Subject: Electric actuator to replace the air cylinders on our diverter flaps

We run our own sorting lines and repair them ourselves. The flaps are moved by air cylinders that cannot stop part-way and that drift when the air is off. We want an electric linear actuator with a push rod instead, 300 a year while we convert the lines.

It needs a stroke of 152.4 mm, 4.0 kN of thrust either way for as long as we ask, and 203 mm/s under that load. It must stop anywhere within 0.3 mm. The average load is half the maximum, and we want 400,000 out-and-back cycles from the drive. The flap's linkage takes all side load but does not stop the rod from turning. With the power off, the full load must stay where it is. Our drives need a signal at each end of the stroke, and a run past the end at rated thrust must break nothing.

It bolts onto our existing plates from below with four 5/16-18 UNC screws, 66.8 mm apart across and 272.8 mm along. The rod's axis lies 30.25 mm above the plate. The retracted rod ends 44.5 mm ahead of the front screws, in a 1/2-20 UNF female thread at least 16 mm deep.

The plate ends 10 mm behind the rear screws. Beyond that edge there are 10 mm free below its surface, and a wall stands 130 mm behind the screws. Above the plate we have 175 mm. A panel stands 46 mm from the axis on one side; the other is a walkway, where nothing may reach beyond 70 mm. One fitter carries it, so 7 kg at most.

The halls are dusty and get splashed: IP54, with a 1/8 NPT port for purge air at up to 0.21 bar. Our cabinets supply 230 V three-phase servo power and 24 V. We want to grease it and change a worn drive part without taking it off its plate.

# The design

**1. What the flap asks of the drive**

The output is 4,000 N × 0.203 m/s = 0.81 kW. The load is axial, reverses, and can hang on the rod with the power off. The rod has to be kept from turning inside the actuator.

**2. The motor goes above the body**

A motor in line with the screw is simplest. A 1.1 kW servo is 106 mm long with a 30 mm shaft, so it would end 12.7 + 30 + 106 = 149 mm behind the rear screws, and the wall stands at 130. The motor therefore lies above the tube with its shaft pointing rearward, and a toothed belt behind the rear block joins the two shafts.

**3. Ball screw and 2:1 belt**

A plain thread at about 40 % efficiency would need 4,000 × 5.08 / (2π × 0.4) / 2 = 4.0 N m at the motor, even through 2:1. The motor gives 2.2 N m continuously. A 16 mm ball screw with 5.08 mm lead, at 0.88 for belt and screw, gives 2.18 kN per N m. Less 180 N of drag, that is 4.6 kN continuous. A 1:1 belt would need 3.8 N m.

Pulleys of 19 and 38 teeth turn the screw at 2,400 rpm and the motor at 4,800, the top of its rating. As a free-ended strut, 176 mm long from bearing to nut at full stroke, on a 13.4 mm root, the screw buckles at about 26 kN.

**4. Fitting the stroke between the mounting screws**

Both blocks are 25.4 mm thick and drilled at mid-thickness, so 272.8 mm is also the distance between their rear faces:

- rear block 25.4, spigot 3
- two bumpers, 20
- overtravel, 2 × 7
- piston 55
- stroke 152.4
- bearing flange 3

Nothing is left over. The 31 mm ball nut therefore lies inside the piston; behind a piston of the same length, it would take that much from the stroke.

**5. Thrust ends in the rear block**

Two 7201 angular-contact bearings sit back to back in the rear block, one for each direction.

- *Pulling* loads go to a shoulder in the block. With the retainer's clamp of 12.5 kN and the rated thrust it sees at most 16,500 N / 175 mm² = 94 MPa.
- *Pushing* loads go to a steel retainer with four M4 screws. At 2.5 N m they clamp with about 4 × 3.1 = 12.5 kN. A 0.8 mm gap under its flange puts all of that into the outer rings.

Four M5 tie rods hold the blocks onto the tube with about 12 kN at 3 N m. Both clamps also exceed the 9.6 kN that the motor can reach at the drive's current limit.

**6. Keeping the rod from turning**

A splined rod would do it, but a wiper cannot seal on splines. Two bronze keys on the piston run in steel tracks in the tube's walls instead. Screw torque is 4,000 × 5.08 / (2π × 0.88) = 3.7 N m, or 87 N on each key at 21 mm radius. Over 12 × 2 mm of flank that is 3.6 MPa. Steel tracks keep this sliding contact off the soft aluminium.

**7. Rod, guides and seals**

The rod is chromed C45 tube, 28.6 mm nominal, hollow so that the screw can enter it. It runs in a bronze sleeve 22.2 mm long, and the piston runs on an acetal ring. At full stroke these lie only 62 mm apart while the tip stands 184 mm out, so the linkage must really take the side load.

A wiper seals the rod, O-rings in shaped grooves seal the tube's ends, and a lip seal closes the chamber against the belt housing. The 1/8 NPT port carries a breather or the purge line.

**8. Running past the end**

Hall switches trip 1 mm beyond the stroke, and urethane bumpers follow 6 mm later. Lowering the full load at full speed, the estimated stopping distance is 4.2 mm, still to be tested. Rated thrust presses the rear bumper with 4,000 / 509 = 8 MPa and the front one with 4,000 / 346 = 12 MPa.

**9. Holding with the power off**

The load drives the motor back with about 4,000 × 5.08 × 0.88 / (2π × 2) = 1.4 N m. The motor's spring-applied brake holds 3.2 N m. A brake on the screw would also hold with a broken belt, but behind the pulley it would block the belt's way out. So far the belt lies in the holding path, and if it breaks, the load falls. The screw needs a spring-applied brake of its own, tripped when screw and motor no longer turn together; its torque, a sensor on the screw, the wiring of both and a place that still lets the belt out have to be worked out, with 0.7 kg left for it all.

**10. Tensioning and changing the belt**

The motor slides 1.5 mm down and 0.8 mm up in slots, with its screws in a plate inside the housing. The motor pulley's rear flange is a separate keeper, so the belt slides straight off to the rear. With the cover off there are 69 mm to the wall.

**11. Cables and grease on the walkway side**

- One hybrid lead leaves the motor forward and carries motor power, brake and encoder to an eight-pole M17 connector, clipped to the top of the tube and facing forward. The lead crosses the way to one motor screw, so the clip is unscrewed before the motor is loosened.
- The switches sit in a T-slot of the tube and plug into a splitter with one M12 outlet.
- No cable moves with the rod.
- With the rod 16 mm out, a pipe plug uncovers the piston's grease fitting, which feeds the nut and the near track. The far track is greased through the same hole. A second fitting feeds the sleeve.

**Making, at 300 a year**

- Tube: 6063-T6 extrusion, the one piece with its own die, since channels, T-slot and tie-rod ways run its full length. The bore is broached from 37.4 to 38 mm.
- Blocks and belt housing: milled 6061-T6. A casting would need tooling and still need its seats machined.
- Piston: turned and milled 7075-T6.
- Rod, nose and bearing spacers: turned C45; rod and spacers are also ground.
- Retainer and keeper: turned free-cutting steel.
- Tracks: 42CrMo4 flat bar with a milled slot. Keys: milled bronze. Sleeve: turned bronze.
- Tie rods: threaded C45 bar.
- Cover, gasket and motor plate: laser cut.
- Wear ring and screw-tip guide: turned acetal. Bumpers: cut from urethane tube.
- Bought: motor, ball screw and nut, bearings, locknut, pulleys, belt, seals, magnet, switches, connectors, fittings and fasteners.

**Assembly**

1. Fit shaft seal, bearings and retainer to the rear block, then dowels, tube seal and rear bumper.
2. Put the front bumper and nose on the rod.
3. Screw the piston onto the ball nut; add ring, keys, magnet and fitting. Fit the tip guide, then the rod.
4. Pass the screw through spacers and bearings; tighten the locknut to 15 N m.
5. Bond the tracks into the tube and slide it over the keys.
6. Add the front block with sleeve and wiper, then the tie rods.
7. Bolt on the housing; fit screw pulley, O-ring and motor plate. Pack the motor's slots with non-setting sealant and fit the motor with its pulley.
8. With the motor slid down, fit belt and keeper. Tension the belt and close the cover.
9. Set the switches and fit the connectors.

**Check against the brief**

- *Stroke, mounting, rod position and thread:* met, with 152.4 mm of stroke, screws 66.8 by 272.8 mm apart, the axis 30.25 mm up, the retracted end 12.7 + 31.8 = 44.5 mm ahead of the front screws, and 16 mm of full 1/2-20 thread.
- *4.0 kN at 203 mm/s:* met by calculation, with 15 % thrust in hand and no speed in hand.
- *400,000 cycles at half load:* not shown yet. A steady 2.0 kN gives the screw (6.3/2.0)³ = 31 million turns, or 520,000 cycles of 60 turns. A varying load counts by its cubic mean, which may be 2.18 kN at most; one that rises evenly from 0 to 4.0 kN has 2.5 kN and leaves 260,000 cycles. To ask the buyer: how does the load change over the stroke? Above 2.18 kN, screw and nut need a higher dynamic rating. The bearings last longer. Belt, keys and seals are to be tested. At full load all the time the screw lasts only about 65,000 cycles.
- *0.3 mm:* to be tested.
- *Rod kept from turning:* met by calculation for strength, with 3.6 MPa on the keys, or 7.3 if one carries it all, against a yield point above 100 MPa for the bronze. Wear is to be tested.
- *End signals:* met as limit signals, 1 mm beyond each end. For a signal at the end itself, each switch is slid 1 mm inward.
- *Supply:* met, with 230 V for the motor and 24 V for brake and switches. The servo drive feeds the encoder its 10 V.
- *Power-off holding:* missed until the screw has its own brake. The motor's brake holds the load with the belt whole, but a broken belt lets it go.
- *Run past the end:* to be tested. At the current limit the bumpers see 2.4 times the pressures above.
- *Room:* met without the screw's brake. It reaches 156 of 175 mm above the plate, 5.8 of 10 below it behind its edge, 66 of 130 behind the rear screws, 41.3 of 46 toward the panel and 59 of 70 toward the walkway. A motor connector on the housing, facing the wall, would leave 60 mm for its mating plug and the bend of its cable. A 46 mm plug and a 9 mm cable bent to five diameters need 46 + 45 = 91 mm. On the tube, with the cable turned upward, they end 9 mm behind the retracted rod's tip.
- *7 kg:* met without the screw's brake, on estimates of 5.7 to 6.3 kg; to be weighed with it.
- *IP54 and purge:* to be tested. The motor's slots lie outside its O-ring, where only metal faces would close them, so they are packed with non-setting sealant. It lets the motor slide at a belt change and is renewed when the motor comes off. The cable clip's screw hole would run through into the belt housing; in the tube it is blind.
- *Service on the plate:* met for grease, belt and motor, with the flap propped before belt or motor comes off. Missed for screw, nut, bearings and keys, which need the actuator on a bench. To ask the buyer: may a spare actuator take its place meanwhile?

**Open points**

- The model that follows still lacks the screw's brake.
- Release waits for that brake, for the buyer's answers and for the tests named above.

design.py (build123d, millimetres) builds the pieces and their assembly, and ends with product, the parts list, where each made piece names the folder of its shop programs. Its other words: bodies: what moves as one, the first standing still; joins: how the copies of a body hold; joints: a tree, each at 0 in the pose drawn; flexible: thin and springy; stops: copies that meet at the end of a range; couples: gears, screws, belts and cables; cables: drawn only; order: each copy with the way it comes from, and how far; show: about six seconds of the product at work; stands: false if it is held, hung or bolted down; mounted: what a wall, door or bench holds; in_place: wound, tied or threaded where it sits; carries: the load of its use; yearly: how many are made in a year; spec: the ratings, loads, sizes and flows of such a product; drives: what moves each axis; tools: tool points with their payload; unit: two parts of one bought reducer or screw. Part 1 of 2:

FILE: design.py
"""Electric cylinder, 2.25 in frame: a parallel servo motor, a toothed belt and a ball screw drive a keyed rod.

Every piece is built with z along the rod (forward), y up and x to the far side.
A station is a distance forward of the belt housing's front face.
"""
from collections import namedtuple
from math import acos, asin, atan2, copysign, cos, degrees, hypot, pi, radians, sin, sqrt, tan

from build123d import *


# ---- Threads: major diameter, pitch, tap drill
Thread = namedtuple("Thread", "d pitch drill")
M3, M4, M5, M6 = Thread(3, 0.5, 2.5), Thread(4, 0.7, 3.3), Thread(5, 0.8, 4.2), Thread(6, 1, 5)
M8_FINE, M12_FINE = Thread(8, 1, 7), Thread(12, 1, 11)
MOUNT_THREAD = Thread(7.94, 25.4 / 18, 6.6)  # 5/16-18 UNC
TOOL_THREAD = Thread(12.7, 25.4 / 20, 11.5)  # 1/2-20 UNF
PORT_THREAD = Thread(10.29, 25.4 / 27, 9.0)  # 1/8 NPT, drawn parallel
NUT_THREAD = Thread(23.8, 25.4 / 16, 22.2)  # 15/16-16 UN
ROD_THREAD = Thread(24, 1.5, 22.5)  # in both ends of the rod
CLEAR = {M3: 3.4, M4: 4.5, M5: 5.5}
DRILL_POINT, DRILL_PAST = 140, 2.5  # degrees; pitches of drilled hole below a thread
LEAD_IN, SLIP, PRESS, SEAL_PRESS, EDGE = 0.5, 0.05, 0.06, 0.08, 0.3
RELIEF_W = 3  # run-out groove of the turned threads

# ---- Ratings
STROKE, LEAD = 152.4, 5.08
SWITCH_MARGIN, RUN_OUT = 1, 6  # from each end of the stroke to its limit switch, and on to the bumper
OVERTRAVEL = SWITCH_MARGIN + RUN_OUT  # lowering the rated load at full speed, the rod stops 4.2 past the switch, 5 ms of delay included
THRUST, SCREW_RPM, PURGE_BAR = 4000, 2400, 0.21
MOTOR_TORQUE, MOTOR_PEAK = 2.2, 4.5  # N m: continuous, and at the drive's current limit
EFFICIENCY, DRAG = 0.88, 180  # of belt and screw together; N lost to bearings, seals, keys and the rod's weight
POSE = 136.2

# ---- End blocks
BLOCK_W, BLOCK_H, BLOCK_T = 82.6, 60.5, 25.4
MOUNT_SPAN, MOUNT_DEPTH = 66.8, 18  # bottom holes, 16 of full thread
REGISTER_D, REGISTER_L, SPIGOT_L = 38.6, 3.5, 3  # each end of the tube is bored for a spigot
SPIGOT_D = REGISTER_D - SLIP
TIE_HOLES = [(side * 22.5, y) for y in (22.5, -19.5) for side in (1, -1)]
TIE_L, TIE_THREAD_L, TIE_DEPTH, TIE_START = 282, 14, 12.5, 1
TIE_SLOT_W, TIE_SLOT_DEPTH, TIE_MOUTH = 0.8, 1.5, 6.5  # the driver's slot, and the countersinks that catch the tip
TIE_NUT_BORE, TIE_NUT_DEPTH = 12.5, 9  # room for an 8 mm socket
DOWEL_D, DOWEL_L, DOWEL_PRESS, DOWEL_SLIP = 4, 12, 3.98, 4.1  # ISO 2338
DOWEL_DRILL, DOWEL_REAM_DEPTH, DOWEL_DRILL_DEPTH = 3.8, 6.5, 7.5
TUBE_DOWEL, HOUSING_DOWEL = (0, 25.6), (-33, 11)
SEAL_R, SEAL_EAR, SEAL_EAR_R = 21, (22.4, 5.6), 3.5  # the seal runs round bore and tracks
SEAL_CORD, SEAL_GROOVE_W, SEAL_GROOVE_DEPTH = 1.5, 2, 1.15
PORT_DEPTH, AIRWAY_D, AIRWAY_X, AIRWAY_PAST = 8, 3, 21.3, 2  # vent and purge port
FITTING_FLATS, FITTING_H, FITTING_SHANK_L, GREASEWAY_D = 7, 3, 4, 3
SLEEVE_FEED_Y, SLEEVE_FEED_Z, SLEEVE_FEED_END = 11, 10, 10  # the sleeve's grease way, from the far side
SLEEVE_FITTING_DEPTH = 6

# ---- Body tube
TUBE_W, TUBE_TOP, TUBE_BOTTOM, TUBE_R = 57.2, 29.6, -25.4, 2.5
TUBE_H, TUBE_MID = TUBE_TOP - TUBE_BOTTOM, (TUBE_TOP + TUBE_BOTTOM) / 2
RECESS_W, RECESS_DEPTH = 10.5, 1.2  # the shallow band along the near side
TUBE_BORE, EXTRUDED_BORE, TUBE_WALL, TUBE_LAND, VOID_R = 38, 37.4, 1.8, 1.5, 1.2
RIB_W, FOOT_W, SIDE_PAD_H = 7, 20, 21  # dowel rib above the bore, metal below it and round the tracks
TIE_WAY_D, TIE_WAY_WALL = 6.2, 1.2  # each tie rod is led through a way of its own
CHANNEL_PLAY, CHANNEL_MOUTH, CHANNEL_R = 0.15, 11.2, 0.4
SLOT_Y, SLOT_W, SLOT_MOUTH, SLOT_DEPTH, SLOT_LIP = 14.2, 6.4, 5.1, 4.6, 1.2  # T-slot for cylinder switches
WINDOW_L, WINDOW_W, WINDOW_DEPTH = 34, 7, 2  # the switches go in and out at the front end, beyond the stroke
PLUG_L, PLUG_PROUD = 6.35, 2.6  # the grease plug, on the far side, stops short of the track

# ---- Anti-rotation
TRACK_X, TRACK_W, TRACK_T, TRACK_END_PLAY = 20, 14, 4, 0.3
KEYWAY_W, KEYWAY_DEPTH, FLARE_L, FLARE_W = 10, 2.5, 3, 0.8
NOZZLE_D = 7  # the grease gun's way through the track's floor
KEY_L, KEY_H, KEY_SEAT_X, KEY_PLAY, KEY_LAND = 22, 7.3, 15, 0.06, 1.5
KEY_HEAD_BORE, KEY_HEAD_DEPTH, KEY_SCREW_AHEAD = 7.5, 5.3, 6

# ---- Piston and ball nut
NUT_D, NUT_L, NUT_NOSE_L, NUT_SLOT_W, NUT_SLOT_DEPTH = 28, 31, 12.7, 4, 2.5
NUT_GROOVE_Z, NUT_GROOVE_W, NUT_GROOVE_DEPTH = 22.5, 10, 0.5  # takes the grease round to the nut's feed hole and to the near track's bleed
PISTON_D, NUT_SEAT_L, WEB_L, WEB_BORE = 37, 14, 10, 17.5  # the nut's seat is thread and run-out
WEB_REAR = NUT_L + NUT_SEAT_L
PISTON_L = WEB_REAR + WEB_L
STUD_L, STUD_PILOT_L = 16, 3  # the rod screws onto this
KEY_Z = PISTON_L - KEY_LAND - KEY_L / 2
RING_D, RING_BORE, RING_W, RING_SLIT, RING_PLAY, RING_Z = 37.85, 35, 8, 2, 0.2, 2
NUT_LOCK_Z, PISTON_VENT_D = 14, 2.5
MAGNET_D, MAGNET_H, MAGNET_BORE, MAGNET_ANGLE, MAGNET_Z, MAGNET_SEAT_R = 8, 3, 8.1, 30, 15.5, 15.2
FITTING_Z, FITTING_SEAT_R, FITTING_SEAT_D = 21, 17.8, 9
BLEED_Z, BLEED_D = 26.5, 1.5
GREASING_AT = 16  # rod extension at which the fitting lies behind its plug

# ---- Bumpers: urethane of 95 Shore A, pressed 8 and 12 MPa by the rated thrust; they fill the bore before they are squeezed by half
BUMPER_T = 10
REAR_BUMPER_D, REAR_BUMPER_BORE, FRONT_BUMPER_D, FRONT_BUMPER_BORE = 33, 21, 35, 28

# ---- Rod, nose and their bearing
ROD_D, CHROME = 28.6, 0.025
ROD_GROUND = ROD_D - SLIP - 2 * CHROME
ROD_BORE, ROD_PILOT_D, ROD_PILOT_L = 22, 24.5, 4
PROJECTION = 31.8  # retracted
NOSE_L, NOSE_FLATS, NOSE_D = 12.7, 26, 28.4
NOSE_SHANK_L, TOOL_DEPTH = 13, 18  # the tool's hole has 16 of full thread
WIPER_D, WIPER_LIP_BASE, WIPER_LIP_D, WIPER_LIP_H = 45.7, 41.5, 36.5, 2.5
WIPER_T, SLEEVE_D, SLEEVE_FLANGE_T = 6, 34, 3
SLEEVE_BORE = ROD_D + 0.04  # closes to the rod's nominal size as it is pressed in
SLEEVE_L = SLEEVE_FLANGE_T + BLOCK_T - WIPER_T - 0.2
SLEEVE_GROOVE_Z = SLEEVE_FLANGE_T + SLEEVE_FEED_Z
SLEEVE_GROOVE_W, SLEEVE_GROOVE_DEPTH, SLEEVE_HOLE_D = 4, 0.6, 2  # a grease groove outside and one inside, joined by two holes

# ---- Stations
PISTON_IN = BLOCK_T + SPIGOT_L + BUMPER_T + OVERTRAVEL
ROD_IN = PISTON_IN + PISTON_L
FRONT_BLOCK_AT = ROD_IN + STROKE + OVERTRAVEL + BUMPER_T + SLEEVE_FLANGE_T
BODY_L, TUBE_L = FRONT_BLOCK_AT + BLOCK_T, FRONT_BLOCK_AT - BLOCK_T
ROD_L = BODY_L + PROJECTION - NOSE_L - ROD_IN
GREASE_PORT_Z = PISTON_IN + FITTING_Z + GREASING_AT - BLOCK_T
TRACK_L = TUBE_L - 2 * TRACK_END_PLAY

# ---- Thrust bearings (7201) and ball screw
# At the full thrust all the time, the screw's 6.3 kN give 3.9 million turns (20 km), and the bearings' 7.6 kN nine times that; half the thrust gives eight times as much.
BEARING_BORE, BEARING_D, BEARING_W, BEARING_SHOULDER, BEARING_OPEN_D = 12, 32, 10, 27, 27.4
BEARING_AT = 1.5
BEARING_SEAT_L = BEARING_AT + 2 * BEARING_W
SHOULDER_RELIEF, THROAT_D = 1, 19
SHAFT_SEAL_D, SHAFT_SEAL_T, SHAFT_SEAL_AT = 24, 3, BEARING_SEAT_L + SHOULDER_RELIEF  # G 18 x 24 x 3
RETAINER_D, RETAINER_T, RETAINER_SCREW_R, RETAINER_DEPTH = 48, 6, 20.2, 11.5
RETAINER_GAP = 0.8  # under the flange, so that the screws' whole pull goes into the outer rings, of the narrowest matched pair too
RETAINER_HOLES = [(RETAINER_SCREW_R * x, RETAINER_SCREW_R * y) for x, y in ((1, 0), (0, 1), (-1, 0), (0, -1))]
SPACER_D, SPACER_L = 18, 6
LOCKNUT_D, LOCKNUT_L, LOCKNUT_FLATS, LOCKNUT_ANGLE = 22, 8, 19, 45
SCREW_D, SCREW_END, JOURNAL_D, BALL_D = 16, 280, 10, 3.2
TAIL_L, TAIL_FLATS = 5.5, 8  # the screw is held here while its locknut is drawn up
GUIDE_D, GUIDE_L, GUIDE_HUB_D, GUIDE_HUB_L = 21.7, 9, 13, 1
VENT_D, VENT_R, VENTS = 2, 8.3, 6
CLIP_GROOVE, CLIP_T, TIP_L = 8, 1, 12.5  # DIN 6799

# ---- Belt drive (HTD 5M, 2 : 1)
SCREW_TEETH, MOTOR_TEETH, BELT_PITCH, BELT_LENGTH, BELT_W = 38, 19, 5, 315, 15
RATIO = SCREW_TEETH / MOTOR_TEETH
SCREW_PITCH_R, MOTOR_PITCH_R = (teeth * BELT_PITCH / (2 * pi) for teeth in (SCREW_TEETH, MOTOR_TEETH))
BELT_RUNS = BELT_LENGTH - pi * (SCREW_PITCH_R + MOTOR_PITCH_R)
CENTRES = round((BELT_RUNS + sqrt(BELT_RUNS ** 2 - 8 * (SCREW_PITCH_R - MOTOR_PITCH_R) ** 2)) / 4, 1)
PITCH_LINE, BELT_BACK, TOOTH_H, TOOTH_W, TOOTH_PLAY = 0.57, 1.7, 2.1, 3, 0.15
PULLEY_AT, PULLEY_FACE, HUB_D, HUB_L = -15, 17, 22, 9
PULLEY_REAR = PULLEY_AT - PULLEY_FACE
PULLEY_RIM_BORE, PULLEY_WEB = 50, 3
FLANGE_D, FLANGE_T = 35, 1.5
KEEPER_T, KEEPER_SPIGOT_L, KEEPER_FLARE_D, KEEPER_FLARE = 2.5, 1.5, 29, 0.5
ShaftKey = namedtuple("ShaftKey", "w length seat station")  # DIN 6885 A
SCREW_KEY, MOTOR_KEY = ShaftKey(3, 22, 1.8, -29), ShaftKey(5, 22, 3, -16.5)
SCREW_SET_AT = PULLEY_REAR - HUB_L / 2

# ---- Belt housing
AXIS_HEIGHT, HOUSING_H, HOUSING_T, HOUSING_R, COVER_T = 36, 162, 47.8, 2.5, 2.5
HOUSING_MID = HOUSING_H / 2 - AXIS_HEIGHT
HOUSING_WALL, HOUSING_END_WALL, HOUSING_FRONT, POCKET_R, BOSS_R = 3, 2.5, 5, 5.5, 4
MID_BOSS_X, MID_BOSS_Y = 37, 36
COVER_HOLES = [(side * x, y) for x, y in ((MID_BOSS_X, -31.7), (MID_BOSS_X, MID_BOSS_Y), (20, 121.7)) for side in (1, -1)]
HOUSING_HOLES = [(side * 33, y) for y in (0, 22.5) for side in (1, -1)]
COVER_DEPTH, HOUSING_DEPTH, ACCESS_D = 9, 12.5, 8
SLACKEN, TAKE_UP, PILOT_PLAY = 1.5, 0.8, 0.2  # how far the motor slides down and up
TENSION_TRAVEL, SLOTS_Y = SLACKEN + TAKE_UP, CENTRES + (TAKE_UP - SLACKEN) / 2
MOTOR_SEAL_BORE = 57  # an O-ring under the motor's flange
MOTOR_SEAL_R = (MOTOR_SEAL_BORE + SEAL_CORD) / 2
GASKET_T, GASKET_GAP = 1.5, 1  # closed-cell nitrile sponge, as cut and as squeezed

# ---- Motor
MOTOR_W, MOTOR_L, MOTOR_FLANGE_T, MOTOR_FLANGE_R = 76.2, 106, 4, 3
SCALLOP, SCALLOP_R, MOTOR_EDGE = 10.1, 6, 0.6
MOTOR_PCD = 95  # the usual servo flange with a 95 bolt circle, a 50 pilot and a 14 x 30 shaft
MOTOR_BOLTS = MOTOR_PCD / sqrt(2)
MOTOR_HOLES = [(x * MOTOR_BOLTS / 2, y * MOTOR_BOLTS / 2) for y in (1, -1) for x in (1, -1)]
PILOT_D, PILOT_L, SHAFT_D, SHAFT_L, MOTOR_SHOULDER = 50, 2.5, 14, 30, -3
SHAFT_THREAD_L = 12.5  # DIN 332 DS M5
ROTOR_STEPS = [(17, 14), (40, 68), (12, 78), (50, 81), (12, 94), (30, 98)]  # diameter and end of journal, magnets, brake disc and code disc
OUTLET_Y, OUTLET_Z, OUTLET_W, OUTLET_H, OUTLET_X, GLAND_L = -18, 46, 18, 18, 11, 8  # its one lead leaves on the far side
PLATE_T, PLATE_R, PLATE_BORE, PLATE_GAP, PLATE_PLAY = 5, 5.5, 67, 54, 0.2
PLATE_W, PLATE_ABOVE, PLATE_BELOW = BLOCK_W - 2 * (HOUSING_WALL + PLATE_PLAY), 37.6, 39.5

# ---- Motor lead and its connector
MOTOR_LEAD_D, CONNECTOR_D, CONNECTOR_L, CONNECTOR_AT = 9, 20, 46, 175
CONNECTOR_POLES = 8  # three phases, earth, the brake's pair and the encoder's pair
P_CLIP_T, P_CLIP_W, P_CLIP_AT, P_CLIP_REACH, P_CLIP_DEPTH = 0.8, 9, CONNECTOR_AT + 23, 15.5, 7  # screwed into the tube's dowel rib
CONNECTOR_X, CONNECTOR_Y = P_CLIP_REACH, TUBE_TOP + P_CLIP_T + CONNECTOR_D / 2

# ---- Limit switches
SWITCH_L, SWITCH_PLAY, LEAD_D = 30, 0.15, 2.7
SWITCH_REACH = 8  # a switch trips with the magnet this far from its middle; it is slid along the slot to set it
SWITCH_PLUG_D, SWITCH_PLUG_L, SWITCH_PLUG_THREAD = 10, 28, 5
SWITCH_AT = (PISTON_IN + MAGNET_Z - SWITCH_MARGIN - SWITCH_REACH, PISTON_IN + MAGNET_Z + STROKE + SWITCH_MARGIN + SWITCH_REACH)
SPLITTER_T, SPLITTER_H, SPLITTER_L, SPLITTER_Y, SPLITTER_FRONT = 15, 34, 22, 1, 25
SPLITTER_POLES = 4  # M12, A-coded (IEC 61076-2-101): 1 plus, 2 front switch, 3 minus, 4 rear switch
SPLITTER_SOCKETS, SPLITTER_HOLES, SPLITTER_HOLE_Z, SPLITTER_DEPTH = (7, -5), (14, -12), 21, 7.5

BASE = (Align.CENTER, Align.CENTER, Align.MIN)
TOP = (Align.CENTER, Align.CENTER, Align.MAX)
# Turns that point a piece's own z the named way
REARWARD, FAR, NEAR, UP, DOWN = Rot(180, 0, 0), Rot(0, 90, 0), Rot(0, -90, 0), Rot(-90, 0, 0), Rot(90, 0, 0)


# ---------------------------------------------------------------- shared features
def half_section(corners):
    """The half section of a round piece, from (diameter, z) corners."""
    with BuildSketch(Plane.XZ) as section:
        Polygon(*[(d / 2, z) for d, z in corners], align=None)
    return section.sketch


def point_length(d):
    return d / 2 / tan(radians(DRILL_POINT / 2))


def drill_depth(thread, depth):
    return round(depth + DRILL_PAST * thread.pitch, 1)


def relief_d(thread, inside=False):
    return round(thread.d + 0.4 if inside else thread.d - 1.5 * thread.pitch, 1)


def drilled(d, depth):
    """A blind hole from z = 0 down, with the drill's point."""
    with BuildPart() as hole:
        revolve(half_section([(0, 0), (d, 0), (d, -depth), (0, -depth - point_length(d))]), Axis.Z)
    return hole.part


def tapped(thread, depth):
    """A blind tapped hole from z = 0 down."""
    with BuildPart() as hole:
        add(drilled(thread.drill, drill_depth(thread, depth)))
        Cylinder(thread.d / 2, depth, align=TOP)
    return hole.part


def dowel_hole(d=DOWEL_PRESS):
    with BuildPart() as hole:
        add(drilled(DOWEL_DRILL, DOWEL_DRILL_DEPTH))
        Cylinder(d / 2, DOWEL_REAM_DEPTH, align=TOP)
    return hole.part


def seat(d, depth, edge=LEAD_IN):
    """A flat-bottomed bore from z = 0 down, with its lead-in."""
    with BuildPart() as bore:
        revolve(half_section([(0, 0), (d + 2 * edge, 0), (d, -edge), (d, -depth), (0, -depth)]), Axis.Z)
    return bore.part


def countersink(d):
    """A cone of 90 degrees from z = 0 down."""
    with BuildPart() as cone:
        revolve(half_section([(0, 0), (d, 0), (0, -d / 2)]), Axis.Z)
    return cone.part


def seal_outline(grow=0):
    """The line of the tube's end seal: round the bore, with an ear round each track."""
    (x, y), big, small = SEAL_EAR, SEAL_R + grow, SEAL_EAR_R + grow
    slant = atan2(y, x) + acos((SEAL_R - SEAL_EAR_R) / hypot(x, y))
    ear, crown = (x + small * cos(slant), y + small * sin(slant)), (big * cos(slant), big * sin(slant))
    with BuildSketch() as outline:
        with BuildLine():
            Line((x + small, 0), (x + small, y))
            RadiusArc((x + small, y), ear, -small)
            Line(ear, crown)
            RadiusArc(crown, (0, big), -big)
            mirror(about=Plane.YZ)
            mirror(about=Plane.XZ)
        make_face()
    return outline.sketch


def seal_groove():
    with BuildSketch() as groove:
        add(seal_outline(SEAL_GROOVE_W / 2))
        add(seal_outline(-SEAL_GROOVE_W / 2), mode=Mode.SUBTRACT)
    return groove.sketch


def end_block():
    """What both blocks start from: the bar with its two bottom mounting holes."""
    with BuildPart() as block:
        Box(BLOCK_W, BLOCK_H, BLOCK_T, align=BASE)
        with Locations(*[Pos(side * MOUNT_SPAN / 2, -BLOCK_H / 2, BLOCK_T / 2) * DOWN for side in (1, -1)]):
            add(tapped(MOUNT_THREAD, MOUNT_DEPTH), mode=Mode.SUBTRACT)
    return block.part


# ---------------------------------------------------------------- body
def make_rear_block():
    with BuildPart() as block:
        add(end_block())
        with Locations((0, 0, BLOCK_T)):
            Cylinder(SPIGOT_D / 2, SPIGOT_L, align=BASE)
        chamfer(block.edges().group_by(Axis.Z)[-1], LEAD_IN)
        extrude(Pos(0, 0, BLOCK_T) * seal_groove(), -SEAL_GROOVE_DEPTH, dir=(0, 0, 1), mode=Mode.SUBTRACT)
        with Locations((*TUBE_DOWEL, BLOCK_T)):
            add(dowel_hole(), mode=Mode.SUBTRACT)
        with Locations(REARWARD):
            add(seat(BEARING_D, BEARING_SEAT_L), mode=Mode.SUBTRACT)
            CounterBoreHole(THROAT_D / 2, BEARING_SHOULDER / 2, SHAFT_SEAL_AT)
        with Locations(Pos(0, 0, SHAFT_SEAL_AT) * REARWARD):
            add(seat(SHAFT_SEAL_D, SHAFT_SEAL_T, EDGE), mode=Mode.SUBTRACT)
        with Locations(*[Pos(*p) * REARWARD for p in TIE_HOLES]):
            CounterBoreHole(CLEAR[M5] / 2, TIE_NUT_BORE / 2, TIE_NUT_DEPTH)
        with Locations(*[Pos(*p, TIE_NUT_DEPTH) * REARWARD for p in TIE_HOLES]):
            add(countersink(TIE_MOUTH), mode=Mode.SUBTRACT)
        with Locations(*[Pos(*p) * REARWARD for p in RETAINER_HOLES]):
            add(tapped(M4, RETAINER_DEPTH), mode=Mode.SUBTRACT)
        with Locations(*[Pos(*p) * REARWARD for p in HOUSING_HOLES]):
            add(tapped(M5, HOUSING_DEPTH), mode=Mode.SUBTRACT)
        with Locations(Pos(*HOUSING_DOWEL) * REARWARD):
            add(dowel_hole(), mode=Mode.SUBTRACT)
        with Locations(*[Pos(BLOCK_W / 2, y, SPLITTER_HOLE_Z) * FAR for y in SPLITTER_HOLES]):
            add(tapped(M3, SPLITTER_DEPTH), mode=Mode.SUBTRACT)
    return block.part


def make_front_block():
    with BuildPart() as block:
        add(end_block())
        with Locations((0, 0, BLOCK_T)):
            add(seat(WIPER_D, WIPER_T), mode=Mode.SUBTRACT)
        with Locations(REARWARD):
            add(seat(SLEEVE_D, BLOCK_T), mode=Mode.SUBTRACT)
        extrude(seal_groove(), SEAL_GROOVE_DEPTH, dir=(0, 0, 1), mode=Mode.SUBTRACT)
        with Locations(*[Pos(*p) * REARWARD for p in TIE_HOLES]):
            add(tapped(M5, TIE_DEPTH), mode=Mode.SUBTRACT)
            add(countersink(TIE_MOUTH), mode=Mode.SUBTRACT)
        with Locations(Pos(*TUBE_DOWEL) * REARWARD):
            add(dowel_hole(), mode=Mode.SUBTRACT)
        # The port reaches the chamber through two drillings that end in the far track's slot
        with Locations(Pos(BLOCK_W / 2, 0, BLOCK_T / 2) * FAR):
            add(tapped(PORT_THREAD, PORT_DEPTH), mode=Mode.SUBTRACT)
            add(drilled(AIRWAY_D, BLOCK_W / 2 - AIRWAY_X), mode=Mode.SUBTRACT)
        with Locations(Pos(AIRWAY_X, 0) * REARWARD):
            add(drilled(AIRWAY_D, BLOCK_T / 2 + AIRWAY_PAST), mode=Mode.SUBTRACT)
        with Locations(Pos(BLOCK_W / 2, SLEEVE_FEED_Y, SLEEVE_FEED_Z) * FAR):
            add(tapped(M6, SLEEVE_FITTING_DEPTH), mode=Mode.SUBTRACT)
            add(drilled(GREASEWAY_D, BLOCK_W / 2 - SLEEVE_FEED_END), mode=Mode.SUBTRACT)
    return block.part


def switch_section(play=0):
    """The T-slot's section, or with play that of a switch in it."""
    floor = TUBE_W / 2 - SLOT_DEPTH
    with BuildSketch() as section:
        with Locations((floor, SLOT_Y)):
            RectangleRounded(SLOT_DEPTH - SLOT_LIP - play, SLOT_W - 2 * play, CHANNEL_R, align=(Align.MIN, Align.CENTER))
        with Locations((TUBE_W / 2 - play, SLOT_Y)):
            Rectangle(SLOT_DEPTH / 2, SLOT_MOUTH - 2 * play, align=(Align.MAX, Align.CENTER))
    return section.sketch


def is_corner(vertex, edges):
    """False where two edges run into each other smoothly."""
    first, second = [edge % end for edge in edges for end in (0, 1) if (edge @ end - Vector(vertex)).length < 0.001]
    return first.cross(second).length > 0.01


def tube_voids():
    """What is left of each corner between the wall, the seal's land and the tie rod's way."""
    with BuildSketch() as voids:
        with Locations((0, TUBE_MID)):
            Rectangle(TUBE_W - 2 * TUBE_WALL, TUBE_H - 2 * TUBE_WALL)
        add(seal_outline(TUBE_LAND), mode=Mode.SUBTRACT)
        Rectangle(RIB_W, TUBE_H, align=(Align.CENTER, Align.MIN), mode=Mode.SUBTRACT)
        Rectangle(FOOT_W, TUBE_H, align=(Align.CENTER, Align.MAX), mode=Mode.SUBTRACT)
        Rectangle(TUBE_W, SIDE_PAD_H, mode=Mode.SUBTRACT)
        boss = TIE_WAY_D + 2 * TIE_WAY_WALL
        with Locations((TIE_HOLES[0][0] - boss / 2, 0)):  # metal round the T-slot and the tie rod over it
            Rectangle(TUBE_W, TUBE_H, align=(Align.MIN, Align.MIN), mode=Mode.SUBTRACT)
        with Locations(*[(x + copysign(boss, x), y + copysign(boss, y)) for x, y in TIE_HOLES[1:]]):
            RectangleRounded(3 * boss, 3 * boss, boss / 2, mode=Mode.SUBTRACT)
        fillet([v for v in voids.vertices() if is_corner(v, voids.edges())], VOID_R)
    return voids.sketch


def tube_section(bore):
    with BuildSketch() as section:
        with Locations((0, TUBE_MID)):
            RectangleRounded(TUBE_W, TUBE_H, TUBE_R)
        with Locations((-TUBE_W / 2, TUBE_MID)):
            RectangleRounded(2 * RECESS_DEPTH, RECESS_W, CHANNEL_R, mode=Mode.SUBTRACT)
        Circle(bore / 2, mode=Mode.SUBTRACT)
        Rectangle(2 * TRACK_X, CHANNEL_MOUTH, mode=Mode.SUBTRACT)
        with Locations(*[(side * (TRACK_X + TRACK_T / 2), 0) for side in (1, -1)]):
            RectangleRounded(TRACK_T + 2 * CHANNEL_PLAY, TRACK_W + 2 * CHANNEL_PLAY, CHANNEL_R, mode=Mode.SUBTRACT)
        add(switch_section(), mode=Mode.SUBTRACT)
        add(tube_voids(), mode=Mode.SUBTRACT)
        with Locations(*TIE_HOLES):
            Circle(TIE_WAY_D / 2, mode=Mode.SUBTRACT)
    return section.sketch


def switch_window():
    """It runs out through the tube's front end."""
    with BuildSketch(Plane((TUBE_W / 2, SLOT_Y, TUBE_L - WINDOW_L), (0, 0, 1), (1, 0, 0))) as window:
        with Locations(((WINDOW_L + WINDOW_W) / 2, 0)):
            SlotOverall(WINDOW_L + WINDOW_W, WINDOW_W)
    return window.sketch


def make_body_tube():
    with BuildPart() as tube:
        extrude(tube_section(TUBE_BORE), TUBE_L, dir=(0, 0, 1))
        with Locations(REARWARD, Pos(0, 0, TUBE_L)):
            add(seat(REGISTER_D, REGISTER_L, EDGE), mode=Mode.SUBTRACT)
        with Locations(Pos(*TUBE_DOWEL) * REARWARD, Pos(*TUBE_DOWEL, TUBE_L)):
            add(dowel_hole(DOWEL_SLIP), mode=Mode.SUBTRACT)
        extrude(switch_window(), WINDOW_DEPTH, dir=(-1, 0, 0), mode=Mode.SUBTRACT)
        with Locations(Pos(TUBE_W / 2, 0, GREASE_PORT_Z) * FAR):
            Cylinder(PORT_THREAD.d / 2, TUBE_W / 2 - TRACK_X, align=TOP, mode=Mode.SUBTRACT)
        with Locations(Pos(0, TUBE_TOP, P_CLIP_AT - BLOCK_T) * UP):  # for the connector's clip; it stops short of the bore
            add(tapped(M4, P_CLIP_DEPTH), mode=Mode.SUBTRACT)
    return tube.part


NOZZLE_Z = GREASE_PORT_Z - TRACK_END_PLAY
KEYWAY_FLANK = [(0, KEYWAY_W / 2 + FLARE_W), (FLARE_L, KEYWAY_W / 2), (TRACK_L - FLARE_L, KEYWAY_W / 2), (TRACK_L, KEYWAY_W / 2 + FLARE_W)]


def make_key_track():
    """Lies on its back at x = 0, with the slot toward -x. The slot flares at its ends to take the key in."""
    with BuildPart() as track:
        Box(TRACK_T, TRACK_W, TRACK_L, align=(Align.MAX, Align.CENTER, Align.MIN))
        with BuildSketch(Plane((-TRACK_T, 0, 0), (0, 0, 1), (-1, 0, 0))):
            Polygon(*[(z, -y) for z, y in KEYWAY_FLANK], *reversed(KEYWAY_FLANK), align=None)
        extrude(amount=-KEYWAY_DEPTH, mode=Mode.SUBTRACT)
        with Locations(Pos(0, 0, NOZZLE_Z) * FAR):
            Hole(NOZZLE_D / 2)
    return track.part


def make_tie_rod():
    """Driven into the front block by the slot in its rear end."""
    with BuildPart() as rod:
        Cylinder(M5.d / 2, TIE_L, align=BASE)
        chamfer(rod.edges().filter_by(GeomType.CIRCLE), LEAD_IN)
        Box(M5.d, TIE_SLOT_W, TIE_SLOT_DEPTH, align=BASE, mode=Mode.SUBTRACT)
    return rod.part


SLEEVE_OUTSIDE = [(SPIGOT_D - 2 * LEAD_IN, 0), (SPIGOT_D, LEAD_IN), (SPIGOT_D, SLEEVE_FLANGE_T), (SLEEVE_D + PRESS, SLEEVE_FLANGE_T),
                  (SLEEVE_D + PRESS, SLEEVE_L - 2 * LEAD_IN), (SLEEVE_D + PRESS - LEAD_IN, SLEEVE_L)]
SLEEVE_GROOVES = (SLEEVE_D - 2 * SLEEVE_GROOVE_DEPTH, ROD_D + 2 * SLEEVE_GROOVE_DEPTH)  # their floors, outside and inside


def plain_bore(d, length, edge=LEAD_IN):
    """Corners of a through bore with a lead-in at each end, from z = length back to 0."""
    return [(d + 2 * edge, length), (d, length - edge), (d, edge), (d + 2 * edge, 0)]


def make_nose_bearing():
    """The flange stops on the block and centres the tube."""
    with BuildPart() as sleeve:
        revolve(half_section(SLEEVE_OUTSIDE + plain_bore(SLEEVE_BORE, SLEEVE_L)), Axis.Z)
        with Locations((0, 0, SLEEVE_GROOVE_Z - SLEEVE_GROOVE_W / 2)):
            add(make_washer(SPIGOT_D, SLEEVE_GROOVES[0], SLEEVE_GROOVE_W), mode=Mode.SUBTRACT)
            Cylinder(SLEEVE_GROOVES[1] / 2, SLEEVE_GROOVE_W, align=BASE, mode=Mode.SUBTRACT)
        with Locations(Pos(0, 0, SLEEVE_GROOVE_Z) * FAR):
            Cylinder(SLEEVE_HOLE_D / 2, SPIGOT_D, mode=Mode.SUBTRACT)
    return sleeve.part


def make_washer(d, bore, thickness):
    with BuildPart() as washer:
        Cylinder(d / 2, thickness, align=BASE)
        Hole(bore / 2)
    return washer.part


def make_rear_bumper():
    """Piston and ball nut land on it together."""
    return make_washer(REAR_BUMPER_D, REAR_BUMPER_BORE, BUMPER_T)


def make_front_bumper():
    """Stretched onto the rod, against the piston; it lands on the sleeve's flange."""
    return make_washer(FRONT_BUMPER_D, FRONT_BUMPER_BORE, BUMPER_T)


# ---------------------------------------------------------------- screw support
RETAINER_L = RETAINER_T + RETAINER_GAP + BEARING_AT
RETAINER_OUTSIDE = [(RETAINER_D - SLIP - 2 * LEAD_IN, 0), (RETAINER_D - SLIP, LEAD_IN), (RETAINER_D - SLIP, RETAINER_T), (BEARING_D - SLIP, RETAINER_T),
                    (BEARING_D - SLIP, RETAINER_L - LEAD_IN), (BEARING_D - SLIP - 2 * LEAD_IN, RETAINER_L)]
SPACER_BORE = BEARING_BORE + 0.02


def make_bearing_retainer():
    """Its nose clamps the outer rings, and its rim is the belt housing's pilot."""
    with BuildPart() as retainer:
        revolve(half_section(RETAINER_OUTSIDE + plain_bore(BEARING_SHOULDER, RETAINER_L, EDGE)), Axis.Z)
        with Locations(*RETAINER_HOLES):
            Hole(CLEAR[M4] / 2)
    return retainer.part


def make_bearing_spacer():
    """Hardened and ground, and centred on the journal by its bore: the shaft seal runs on the front one."""
    with BuildPart() as spacer:
        add(make_washer(SPACER_D, SPACER_BORE, SPACER_L))
        chamfer(spacer.edges().filter_by(GeomType.CIRCLE), EDGE)
    return spacer.part


GUIDE_BORE = JOURNAL_D + 0.1
GUIDE_END = [(GUIDE_HUB_D, 0), (GUIDE_HUB_D, GUIDE_HUB_L), (GUIDE_D - 2 * LEAD_IN, GUIDE_HUB_L), (GUIDE_D, GUIDE_HUB_L + LEAD_IN)]
GUIDE_OUTSIDE = GUIDE_END + [(d, GUIDE_L - z) for d, z in reversed(GUIDE_END)]


def make_tip_guide():
    """Steadies the screw's free end in the rod. The holes let the air by, and the hubs keep shoulder and clip off them."""
    with BuildPart() as guide:
        revolve(half_section(GUIDE_OUTSIDE + plain_bore(GUIDE_BORE, GUIDE_L, EDGE)), Axis.Z)
        with PolarLocations(VENT_R, VENTS):
            Hole(VENT_D / 2)
    return guide.part


# ---------------------------------------------------------------- piston and rod
def threaded_shank(thread, length):
    """Corners of a male thread from its tip at z = 0 to the run-out at its shoulder."""
    return [(thread.d - 2, 0), (thread.d, 1), (thread.d, length - RELIEF_W), (relief_d(thread), length - RELIEF_W), (relief_d(thread), length)]


NUT_PILOT_D, STUD_PILOT_D = NUT_D + SLIP, ROD_PILOT_D - SLIP
STUD_END, STUD_PILOT_END = PISTON_L + STUD_L, PISTON_L + STUD_PILOT_L
PISTON_OUTSIDE = [(PISTON_D - 2 * LEAD_IN, 0), (PISTON_D, LEAD_IN), (PISTON_D, PISTON_L - LEAD_IN), (PISTON_D - 2 * LEAD_IN, PISTON_L),
                  (STUD_PILOT_D, PISTON_L), (STUD_PILOT_D, STUD_PILOT_END),
                  *[(d, STUD_END - z) for d, z in reversed(threaded_shank(ROD_THREAD, STUD_L - STUD_PILOT_L))]]
PISTON_INSIDE = [(WEB_BORE, STUD_END), (WEB_BORE, WEB_REAR),
                 (relief_d(NUT_THREAD, True), WEB_REAR), (relief_d(NUT_THREAD, True), WEB_REAR - RELIEF_W), (NUT_THREAD.d, WEB_REAR - RELIEF_W),
                 (NUT_THREAD.d, NUT_L), (NUT_PILOT_D, NUT_L), (NUT_PILOT_D, LEAD_IN), (NUT_PILOT_D + 2 * LEAD_IN, 0)]
MAGNET_SEAT = Rot(0, 0, MAGNET_ANGLE) * Pos(MAGNET_SEAT_R, 0, MAGNET_Z) * FAR
KEY_SEATS = [Rot(0, 0, turn) * Pos(KEY_SEAT_X, 0, KEY_Z) * FAR for turn in (0, 180)]
KEY_SCREW = Pos(-KEY_SCREW_AHEAD, 0)  # on the key: over the piston's web
FITTING_SEAT = Pos(FITTING_SEAT_R, 0, FITTING_Z) * FAR  # behind the far key: its head runs in the track's slot
PISTON_VENT_Z = WEB_REAR + WEB_L / 2


def make_piston():
    """The ball nut lies flush in its skirt. It is held by its key seats while nut and rod are drawn up."""
    with BuildPart() as piston:
        revolve(half_section(PISTON_OUTSIDE + PISTON_INSIDE), Axis.Z)
        with Locations((0, 0, RING_Z)):
            add(make_washer(PISTON_D + 1, RING_BORE, RING_W), mode=Mode.SUBTRACT)
        with BuildSketch(*[Plane(place) for place in KEY_SEATS]):
            SlotOverall(KEY_L, KEYWAY_W)
        extrude(amount=KEY_H, mode=Mode.SUBTRACT)
        with Locations(*[place * KEY_SCREW for place in KEY_SEATS]):
            Cylinder(M4.d / 2, KEY_SEAT_X, align=TOP, mode=Mode.SUBTRACT)
        with Locations(FITTING_SEAT):
            Cylinder(FITTING_SEAT_D / 2, PISTON_D / 2, align=BASE, mode=Mode.SUBTRACT)
            Cylinder(M6.d / 2, FITTING_SEAT_R, align=TOP, mode=Mode.SUBTRACT)
        with Locations(Pos(0, 0, BLEED_Z) * NEAR):  # a share of the grease goes out to the near track; the far one is greased through the plug's hole
            Cylinder(BLEED_D / 2, PISTON_D, align=BASE, mode=Mode.SUBTRACT)
        with Locations(MAGNET_SEAT):
            Cylinder(MAGNET_BORE / 2, PISTON_D / 2, align=BASE, mode=Mode.SUBTRACT)
        with Locations(Pos(0, 0, NUT_LOCK_Z) * UP):
            Cylinder(M4.d / 2, PISTON_D, align=BASE, mode=Mode.SUBTRACT)
        with Locations(Pos(0, 0, PISTON_VENT_Z) * UP):  # the hollow rod breathes here, and not through the nut
            Cylinder(PISTON_VENT_D / 2, PISTON_D, align=BASE, mode=Mode.SUBTRACT)
    return piston.part


def make_wear_ring():
    with BuildPart() as ring:
        add(make_washer(RING_D, RING_BORE, RING_W - RING_PLAY))
        Box(RING_SLIT, RING_D, RING_W, align=(Align.CENTER, Align.MIN, Align.MIN), mode=Mode.SUBTRACT)
    return ring.part


def make_guide_key():
    with BuildPart() as key:
        with BuildSketch():
            SlotOverall(KEY_L - KEY_PLAY, KEYWAY_W - KEY_PLAY)
        extrude(amount=KEY_H)
        chamfer(key.edges().group_by(Axis.Z)[-1], EDGE)
        with Locations(KEY_SCREW * Pos(0, 0, KEY_H)):
            CounterBoreHole(CLEAR[M4] / 2, KEY_HEAD_BORE / 2, KEY_HEAD_DEPTH)
    return key.part


ROD_FLOORS = (STUD_L + RELIEF_W, ROD_L - NOSE_SHANK_L - RELIEF_W)  # of the sockets for piston and nose


def make_rod():
    """As ground; the chrome brings it to size. The nose's hexagon draws up both of its threads at once, so no tool grips the chrome."""
    (rear, front), thread, relief = ROD_FLOORS, ROD_THREAD.d, relief_d(ROD_THREAD, True)
    outside = [(ROD_GROUND - LEAD_IN, 0), (ROD_GROUND, 2 * LEAD_IN), (ROD_GROUND, ROD_L - 2 * LEAD_IN), (ROD_GROUND - LEAD_IN, ROD_L)]
    nose_socket = [(thread + 2 * EDGE, ROD_L), (thread, ROD_L - EDGE), (thread, front + RELIEF_W), (relief, front + RELIEF_W), (relief, front), (ROD_BORE, front)]
    stud_socket = [(ROD_BORE, rear + (ROD_THREAD.drill - ROD_BORE) / 2), (ROD_THREAD.drill, rear), (relief, rear), (relief, STUD_L), (thread, STUD_L), (thread, ROD_PILOT_L),
                   (ROD_PILOT_D, ROD_PILOT_L), (ROD_PILOT_D, EDGE), (ROD_PILOT_D + 2 * EDGE, 0)]
    with BuildPart() as rod:
        revolve(half_section(outside + nose_socket + stud_socket), Axis.Z)
    return rod.part


NOSE_END = NOSE_SHANK_L + NOSE_L


def nose_section():
    with BuildSketch() as section:
        RegularPolygon(NOSE_FLATS / 2, 6, major_radius=False, rotation=30)
    return section.sketch


def make_rod_nose():
    """A little under the rod's size, so that sleeve and wiper pass over it."""
    head = [(NOSE_D, NOSE_SHANK_L), (NOSE_D, NOSE_END - EDGE), (NOSE_D - 2 * EDGE, NOSE_END), (0, NOSE_END)]
    with BuildPart() as nose:
        revolve(half_section([(0, 0), *threaded_shank(ROD_THREAD, NOSE_SHANK_L), *head]), Axis.Z)
        extrude(nose_section(), NOSE_END, dir=(0, 0, 1), mode=Mode.INTERSECT)
        with Locations((0, 0, NOSE_END)):
            add(tapped(TOOL_THREAD, TOOL_DEPTH), mode=Mode.SUBTRACT)
            add(countersink(TOOL_THREAD.d + 2 * LEAD_IN), mode=Mode.SUBTRACT)
    return nose.part


# ---------------------------------------------------------------- belt housing
def housing_outline():
    with BuildSketch() as outline:
        with Locations((0, HOUSING_MID)):
            RectangleRounded(BLOCK_W, HOUSING_H, HOUSING_R)
    return outline.sketch


def housing_pocket():
    with BuildSketch() as pocket:
        with Locations((0, HOUSING_MID)):
            Rectangle(BLOCK_W - 2 * HOUSING_WALL, HOUSING_H - 2 * HOUSING_END_WALL)
        with Locations(*[Pos(x, y) * Rot(0, 0, 90 if y > CENTRES else 0 if x > 0 else 180) for x, y in COVER_HOLES]):
            Circle(BOSS_R, mode=Mode.SUBTRACT)
        fillet(pocket.vertices(), POCKET_R)
    return pocket.sketch


def make_belt_housing():
    """The front face lies at z = 0, and the screw's axis at the origin."""
    with BuildPart() as housing:
        extrude(housing_outline(), HOUSING_T, dir=(0, 0, -1))
        extrude(Pos(0, 0, -HOUSING_FRONT) * housing_pocket(), HOUSING_T, dir=(0, 0, -1), mode=Mode.SUBTRACT)
        add(seat(RETAINER_D, HOUSING_FRONT), mode=Mode.SUBTRACT)
        with BuildSketch():
            with Locations((0, SLOTS_Y)):
                SlotCenterToCenter(TENSION_TRAVEL, PILOT_D + PILOT_PLAY, rotation=90)
                with Locations(*MOTOR_HOLES):
                    SlotCenterToCenter(TENSION_TRAVEL, CLEAR[M5], rotation=90)
            with Locations(*HOUSING_HOLES):
                Circle(CLEAR[M5] / 2)
            with Locations(HOUSING_DOWEL):
                Circle(DOWEL_SLIP / 2)
        extrude(amount=-HOUSING_FRONT, mode=Mode.SUBTRACT)
        with Locations((0, SLOTS_Y, -SEAL_GROOVE_DEPTH)):
            add(make_washer(2 * MOTOR_SEAL_R + SEAL_GROOVE_W, 2 * MOTOR_SEAL_R - SEAL_GROOVE_W, SEAL_GROOVE_DEPTH), mode=Mode.SUBTRACT)
        with Locations(*[Pos(*p, -HOUSING_T) * REARWARD for p in COVER_HOLES]):
            add(tapped(M4, COVER_DEPTH), mode=Mode.SUBTRACT)
        with Locations(Pos(0, 0, SCREW_SET_AT) * FAR):  # for the pulley's set screw
            Cylinder(ACCESS_D / 2, BLOCK_W, align=BASE, mode=Mode.SUBTRACT)
    return housing.part


def make_housing_cover():
    with BuildPart() as cover:
        extrude(housing_outline(), COVER_T, dir=(0, 0, 1))
        with Locations(*COVER_HOLES):
            Hole(CLEAR[M4] / 2)
    return cover.part


def make_cover_gasket():
    with BuildPart() as gasket:
        extrude(housing_outline(), GASKET_T, dir=(0, 0, 1))
        extrude(housing_pocket(), GASKET_T, dir=(0, 0, 1), mode=Mode.SUBTRACT)
        with Locations(*COVER_HOLES):
            Hole(CLEAR[M4] / 2)
    return gasket.part


def motor_plate_outline():
    with BuildSketch() as outline:
        with Locations((0, (PLATE_ABOVE - PLATE_BELOW) / 2)):
            RectangleRounded(PLATE_W, PLATE_ABOVE + PLATE_BELOW, PLATE_R)
        Circle(PLATE_BORE / 2, mode=Mode.SUBTRACT)
        Rectangle(PLATE_GAP, PLATE_W, align=(Align.CENTER, Align.MIN), mode=Mode.SUBTRACT)
        fillet([v for v in outline.vertices() if abs(abs(v.X) - PLATE_GAP / 2) < 0.01], 2)
    return outline.sketch


def make_motor_plate():
    """Takes the motor's screws and closes their slots from inside. The housing's walls guide it as it slides with the motor."""
    with BuildPart() as plate:
        extrude(motor_plate_outline(), PLATE_T, dir=(0, 0, 1))
        with Locations(*MOTOR_HOLES):
            Hole(M5.d / 2)
    return plate.part


KEEPER_SPIGOT_D, KEEPER_L = SHAFT_D - SLIP, KEEPER_T + KEEPER_SPIGOT_L
KEEPER_OUTSIDE = [(FLANGE_D - 2 * EDGE, 0), (FLANGE_D, EDGE), (FLANGE_D, KEEPER_T - KEEPER_FLARE), (KEEPER_FLARE_D, KEEPER_T),
                  (KEEPER_SPIGOT_D, KEEPER_T), (KEEPER_SPIGOT_D, KEEPER_L - EDGE), (KEEPER_SPIGOT_D - 2 * EDGE, KEEPER_L)]


def make_belt_keeper():
    """The motor pulley's rear flange. It goes on after the belt, and clamps the pulley against the shaft's shoulder."""
    with BuildPart() as keeper:
        revolve(half_section(KEEPER_OUTSIDE + [(CLEAR[M5], KEEPER_L), (CLEAR[M5], 0)]), Axis.Z)
    return keeper.part


# ---------------------------------------------------------------- bought drive parts
def rotor_corners(start, grow=0):
    corners = [(0, start)]
    for (d, end), (next_d, _) in zip(ROTOR_STEPS, ROTOR_STEPS[1:] + [(0, 0)]):
        end += grow if next_d < d else -grow
        corners += [(d + 2 * grow, corners[-1][1]), (d + 2 * grow, end)]
    return corners + [(0, corners[-1][1])]


def make_motor_case():
    with BuildPart() as case:
        with BuildSketch():
            Rectangle(MOTOR_W, MOTOR_W)
            with GridLocations(MOTOR_W, MOTOR_W, 2, 2):
                RectangleRounded(2 * SCALLOP, 2 * SCALLOP, SCALLOP_R, mode=Mode.SUBTRACT)
        extrude(amount=MOTOR_L)
        fillet(case.edges().group_by(Axis.Z)[-1], MOTOR_EDGE)
        with BuildSketch():
            RectangleRounded(MOTOR_W, MOTOR_W, MOTOR_FLANGE_R)
            with Locations(*MOTOR_HOLES):
                Circle(CLEAR[M5] / 2, mode=Mode.SUBTRACT)
        extrude(amount=MOTOR_FLANGE_T)
        Cylinder(PILOT_D / 2, PILOT_L, align=TOP)
        chamfer(case.edges().group_by(Axis.Z)[0], LEAD_IN)
        revolve(half_section(rotor_corners(-PILOT_L, SLIP)), Axis.Z, mode=Mode.SUBTRACT)
        with Locations((MOTOR_W / 2, OUTLET_Y, OUTLET_Z)):
            add(cable_outlet())
    return case.part


def cable_outlet():
    """An angled cap with a gland that points forward."""
    with BuildPart() as outlet:
        Box(OUTLET_H, OUTLET_W, OUTLET_W, align=(Align.MIN, Align.CENTER, Align.MIN))
        fillet(outlet.edges().filter_by(Axis.Z).group_by(Axis.X)[-1], 3)
        with Locations((OUTLET_X, 0, OUTLET_W)):
            Cylinder(MOTOR_LEAD_D / 2 + 1.5, GLAND_L, align=BASE)
    return outlet.part


def make_motor_connector():
    """The lead enters at z = 0."""
    corners = [(0, 0), (MOTOR_LEAD_D + 3, 0), (CONNECTOR_D - 4, 8), (CONNECTOR_D, 10), (CONNECTOR_D, CONNECTOR_L), (0, CONNECTOR_L)]
    with BuildPart() as connector:
        revolve(half_section(corners), Axis.Z)
        with Locations((0, 0, CONNECTOR_L)):
            add(keyed_socket(17, 9, CONNECTOR_POLES))
    return connector.part


def make_p_clip():
    """A band round the connector, at the origin; its screw draws the two ends together."""
    outer = CONNECTOR_D / 2 + P_CLIP_T
    with BuildPart() as clip:
        with BuildSketch():
            Circle(outer)
            with Locations((-outer, 0)):
                Rectangle(2 * P_CLIP_T, P_CLIP_REACH + P_CLIP_W / 2, align=(Align.MIN, Align.MAX))
            Circle(CONNECTOR_D / 2, mode=Mode.SUBTRACT)
        extrude(amount=P_CLIP_W / 2, both=True)
        with Locations(Pos(0, -P_CLIP_REACH) * FAR):
            Hole(CLEAR[M4] / 2)
    return clip.part

def keyed_socket(d, length, poles):
    """A round connector's shell with its key and contact pins."""
    with BuildPart() as socket:
        Cylinder(d / 2, length, align=BASE)
        with BuildSketch(Plane.XY.offset(length)):
            Circle(d / 2 - 1.5)
            with Locations((0, d / 2 - 1.5)):
                Rectangle(1.5, 2, mode=Mode.SUBTRACT)
            with PolarLocations(d / 5, poles, start_angle=45):
                Circle(0.5, mode=Mode.SUBTRACT)
        extrude(amount=-length / 2, mode=Mode.SUBTRACT)
    return socket.part


def key_place(key, shaft_d):
    return Pos(shaft_d / 2 - key.seat, 0, key.station) * FAR


def make_shaft_key(key):
    with BuildPart() as bar:
        with BuildSketch():
            SlotOverall(key.length, key.w)
        extrude(amount=key.w)
    return bar.part


def make_motor_rotor():
    shaft = [(0, -SHAFT_L), (SHAFT_D - 2 * LEAD_IN, -SHAFT_L), (SHAFT_D, LEAD_IN - SHAFT_L), (SHAFT_D, MOTOR_SHOULDER)]
    with BuildPart() as rotor:
        revolve(half_section(shaft + rotor_corners(MOTOR_SHOULDER)[1:]), Axis.Z)
        add(key_place(MOTOR_KEY, SHAFT_D) * make_shaft_key(MOTOR_KEY), mode=Mode.SUBTRACT)
        with Locations(Pos(0, 0, -SHAFT_L) * REARWARD):
            add(tapped(M5, SHAFT_THREAD_L), mode=Mode.SUBTRACT)
    return rotor.part


def toothed_rim(teeth, pitch_r):
    with BuildSketch() as rim:
        Circle(pitch_r - PITCH_LINE)
        with PolarLocations(pitch_r - PITCH_LINE, teeth, start_angle=-90):
            SlotOverall(2 * (TOOTH_H + TOOTH_PLAY), TOOTH_W + 2 * TOOTH_PLAY, mode=Mode.SUBTRACT)
    return rim.sketch


def keyed_bore(d, key):
    with BuildSketch() as bore:
        Circle(d / 2 + 0.01)
        Rectangle(d / 2 - key.seat + key.w + 0.2, key.w + 0.02, align=(Align.MIN, Align.CENTER))
    return bore.sketch


def make_screw_pulley():
    """Steel, for the key's reversing load, and webbed."""
    recess = (PULLEY_FACE - PULLEY_WEB) / 2
    with BuildPart() as pulley:
        extrude(Pos(0, 0, PULLEY_AT) * toothed_rim(SCREW_TEETH, SCREW_PITCH_R), PULLEY_FACE, dir=(0, 0, -1))
        with Locations((0, 0, PULLEY_REAR), (0, 0, PULLEY_AT - recess)):
            add(make_washer(PULLEY_RIM_BORE, HUB_D, recess), mode=Mode.SUBTRACT)
        with Locations((0, 0, SCREW_SET_AT)):
            Cylinder(HUB_D / 2, HUB_L)
        extrude(keyed_bore(JOURNAL_D, SCREW_KEY), HOUSING_T, dir=(0, 0, -1), mode=Mode.SUBTRACT)
        with Locations(Pos(0, 0, SCREW_SET_AT) * FAR):
            Cylinder(M4.d / 2, HUB_D, align=BASE, mode=Mode.SUBTRACT)
    return pulley.part


def make_motor_pulley():
    """Flanged on the hub's side only."""
    with BuildPart() as pulley:
        extrude(Pos(0, 0, PULLEY_AT) * toothed_rim(MOTOR_TEETH, MOTOR_PITCH_R), PULLEY_FACE, dir=(0, 0, -1))
        with Locations((0, 0, PULLEY_AT)):
            Cylinder(FLANGE_D / 2, FLANGE_T, align=BASE)
            Cylinder(HUB_D / 2, MOTOR_SHOULDER - PULLEY_AT, align=BASE)
        extrude(keyed_bore(SHAFT_D, MOTOR_KEY), HOUSING_T, dir=(0, 0, -1), mode=Mode.SUBTRACT)
    return pulley.part


def belt_line(grow=0):
    """The far half of the belt's pitch line, from under the screw to over the motor, moved outward by grow."""
    slant = degrees(asin((SCREW_PITCH_R - MOTOR_PITCH_R) / CENTRES))
    with BuildLine() as line:
        lower = CenterArc((0, 0), SCREW_PITCH_R + grow, -90, 90 + slant)
        upper = CenterArc((0, CENTRES), MOTOR_PITCH_R + grow, slant, 90 - slant)
        Line(lower @ 1, upper @ 0)
    return line.wire()


def belt_outline(grow):
    with BuildSketch() as outline:
        with BuildLine():
            add(belt_line(grow))
            mirror(about=Plane.YZ)
        make_face()
    return outline.sketch


def make_belt():
    pitch_line, teeth = belt_line(), []
    for k in range(BELT_LENGTH // BELT_PITCH // 2 + 1):
        share = 2 * k * BELT_PITCH / BELT_LENGTH
        (x, y, _), way = pitch_line @ share, pitch_line % share
        turn = degrees(atan2(way.Y, way.X))
        teeth += [Pos(side * x, y) * Rot(0, 0, side * turn) * Pos(0, PITCH_LINE) for side in ((1, -1) if k else (1,))]
    with BuildPart() as belt:
        with BuildSketch():
            add(belt_outline(BELT_BACK - PITCH_LINE))
            add(belt_outline(-PITCH_LINE), mode=Mode.SUBTRACT)
            with Locations(*teeth):
                SlotOverall(2 * TOOTH_H, TOOTH_W, rotation=90)
            add(belt_outline(BELT_BACK - PITCH_LINE), mode=Mode.INTERSECT)
        extrude(amount=BELT_W / 2, both=True)
    return belt.part


SCREW_SHOULDER, LOCKNUT_AT = BEARING_SEAT_L + SPACER_L, BEARING_AT - SPACER_L
CLIP_AT = SCREW_END + GUIDE_L + 0.1


def ball_groove():
    """One right-handed turn."""
    radius = SCREW_D / 2 + 0.3
    with BuildPart() as groove:
        with BuildLine():
            Helix(LEAD, LEAD, radius)
        with BuildSketch(Plane.XZ), Locations((radius, 0)):
            Circle(BALL_D / 2)
        sweep(is_frenet=True)
    return Rot(0, 0, 45) * groove.part


def make_ball_screw():
    """Bought with its ends machined. The groove runs out through the front shoulder, where the nut is run on."""
    tail, tip = PULLEY_REAR - HUB_L - TAIL_L, SCREW_END + TIP_L
    corners = [(0, tail), (JOURNAL_D - 1, tail), (JOURNAL_D, tail + LEAD_IN), (JOURNAL_D, PULLEY_AT), (BEARING_BORE, PULLEY_AT),
               (BEARING_BORE, SCREW_SHOULDER), (SCREW_D, SCREW_SHOULDER), (SCREW_D, SCREW_END), (JOURNAL_D, SCREW_END),
               (JOURNAL_D, CLIP_AT), (CLIP_GROOVE, CLIP_AT), (CLIP_GROOVE, CLIP_AT + CLIP_T + SLIP), (JOURNAL_D, CLIP_AT + CLIP_T + SLIP),
               (JOURNAL_D, tip - LEAD_IN), (JOURNAL_D - 1, tip), (0, tip)]
    with BuildPart() as screw:
        revolve(half_section(corners), Axis.Z)
        add(key_place(SCREW_KEY, JOURNAL_D) * make_shaft_key(SCREW_KEY), mode=Mode.SUBTRACT)
        with Locations(*[(0, side * (TAIL_FLATS + JOURNAL_D) / 2, tail) for side in (1, -1)]):
            Box(JOURNAL_D, JOURNAL_D, TAIL_L, align=BASE, mode=Mode.SUBTRACT)
        turns = int((SCREW_END - SCREW_SHOULDER) / LEAD) + 1
        with Locations(*[(0, 0, SCREW_SHOULDER + (k + 1) * LEAD) for k in range(turns)]):
            add(ball_groove(), mode=Mode.SUBTRACT)
    return screw.part


def make_ball_nut():
    """Round, with its ball returns inside the body, and driven by the slot across its rear face."""
    nose_end = NUT_L + NUT_NOSE_L
    corners = [(NUT_D - 1, 0), (NUT_D, LEAD_IN), (NUT_D, NUT_L - LEAD_IN), (NUT_D - 1, NUT_L), (NUT_THREAD.d, NUT_L), (NUT_THREAD.d, nose_end - 1), (NUT_THREAD.d - 2, nose_end)]
    with BuildPart() as nut:
        revolve(half_section(corners + plain_bore(SCREW_D + SLIP, nose_end)), Axis.Z)
        Box(NUT_SLOT_W, NUT_D, NUT_SLOT_DEPTH, align=BASE, mode=Mode.SUBTRACT)
        with Locations((0, 0, NUT_GROOVE_Z - NUT_GROOVE_W / 2)):
            add(make_washer(NUT_D + 1, NUT_D - 2 * NUT_GROOVE_DEPTH, NUT_GROOVE_W), mode=Mode.SUBTRACT)
        with Locations(Pos(0, 0, NUT_GROOVE_Z) * DOWN):
            Cylinder(GREASEWAY_D / 2, NUT_D, align=BASE, mode=Mode.SUBTRACT)
    return nut.part


RACE_R, RACE_BALL, RACE_BALLS, RACE_GAP = (BEARING_BORE + BEARING_D) / 4, 5.9, 9, 3.7


def make_inner_ring():
    """With its balls."""
    with BuildPart() as ring:
        add(make_washer(2 * RACE_R - RACE_GAP, BEARING_BORE, BEARING_W))
        with Locations((0, 0, BEARING_W / 2)), PolarLocations(RACE_R, RACE_BALLS), Locations(NEAR):
            Sphere(RACE_BALL / 2)
    return ring.part
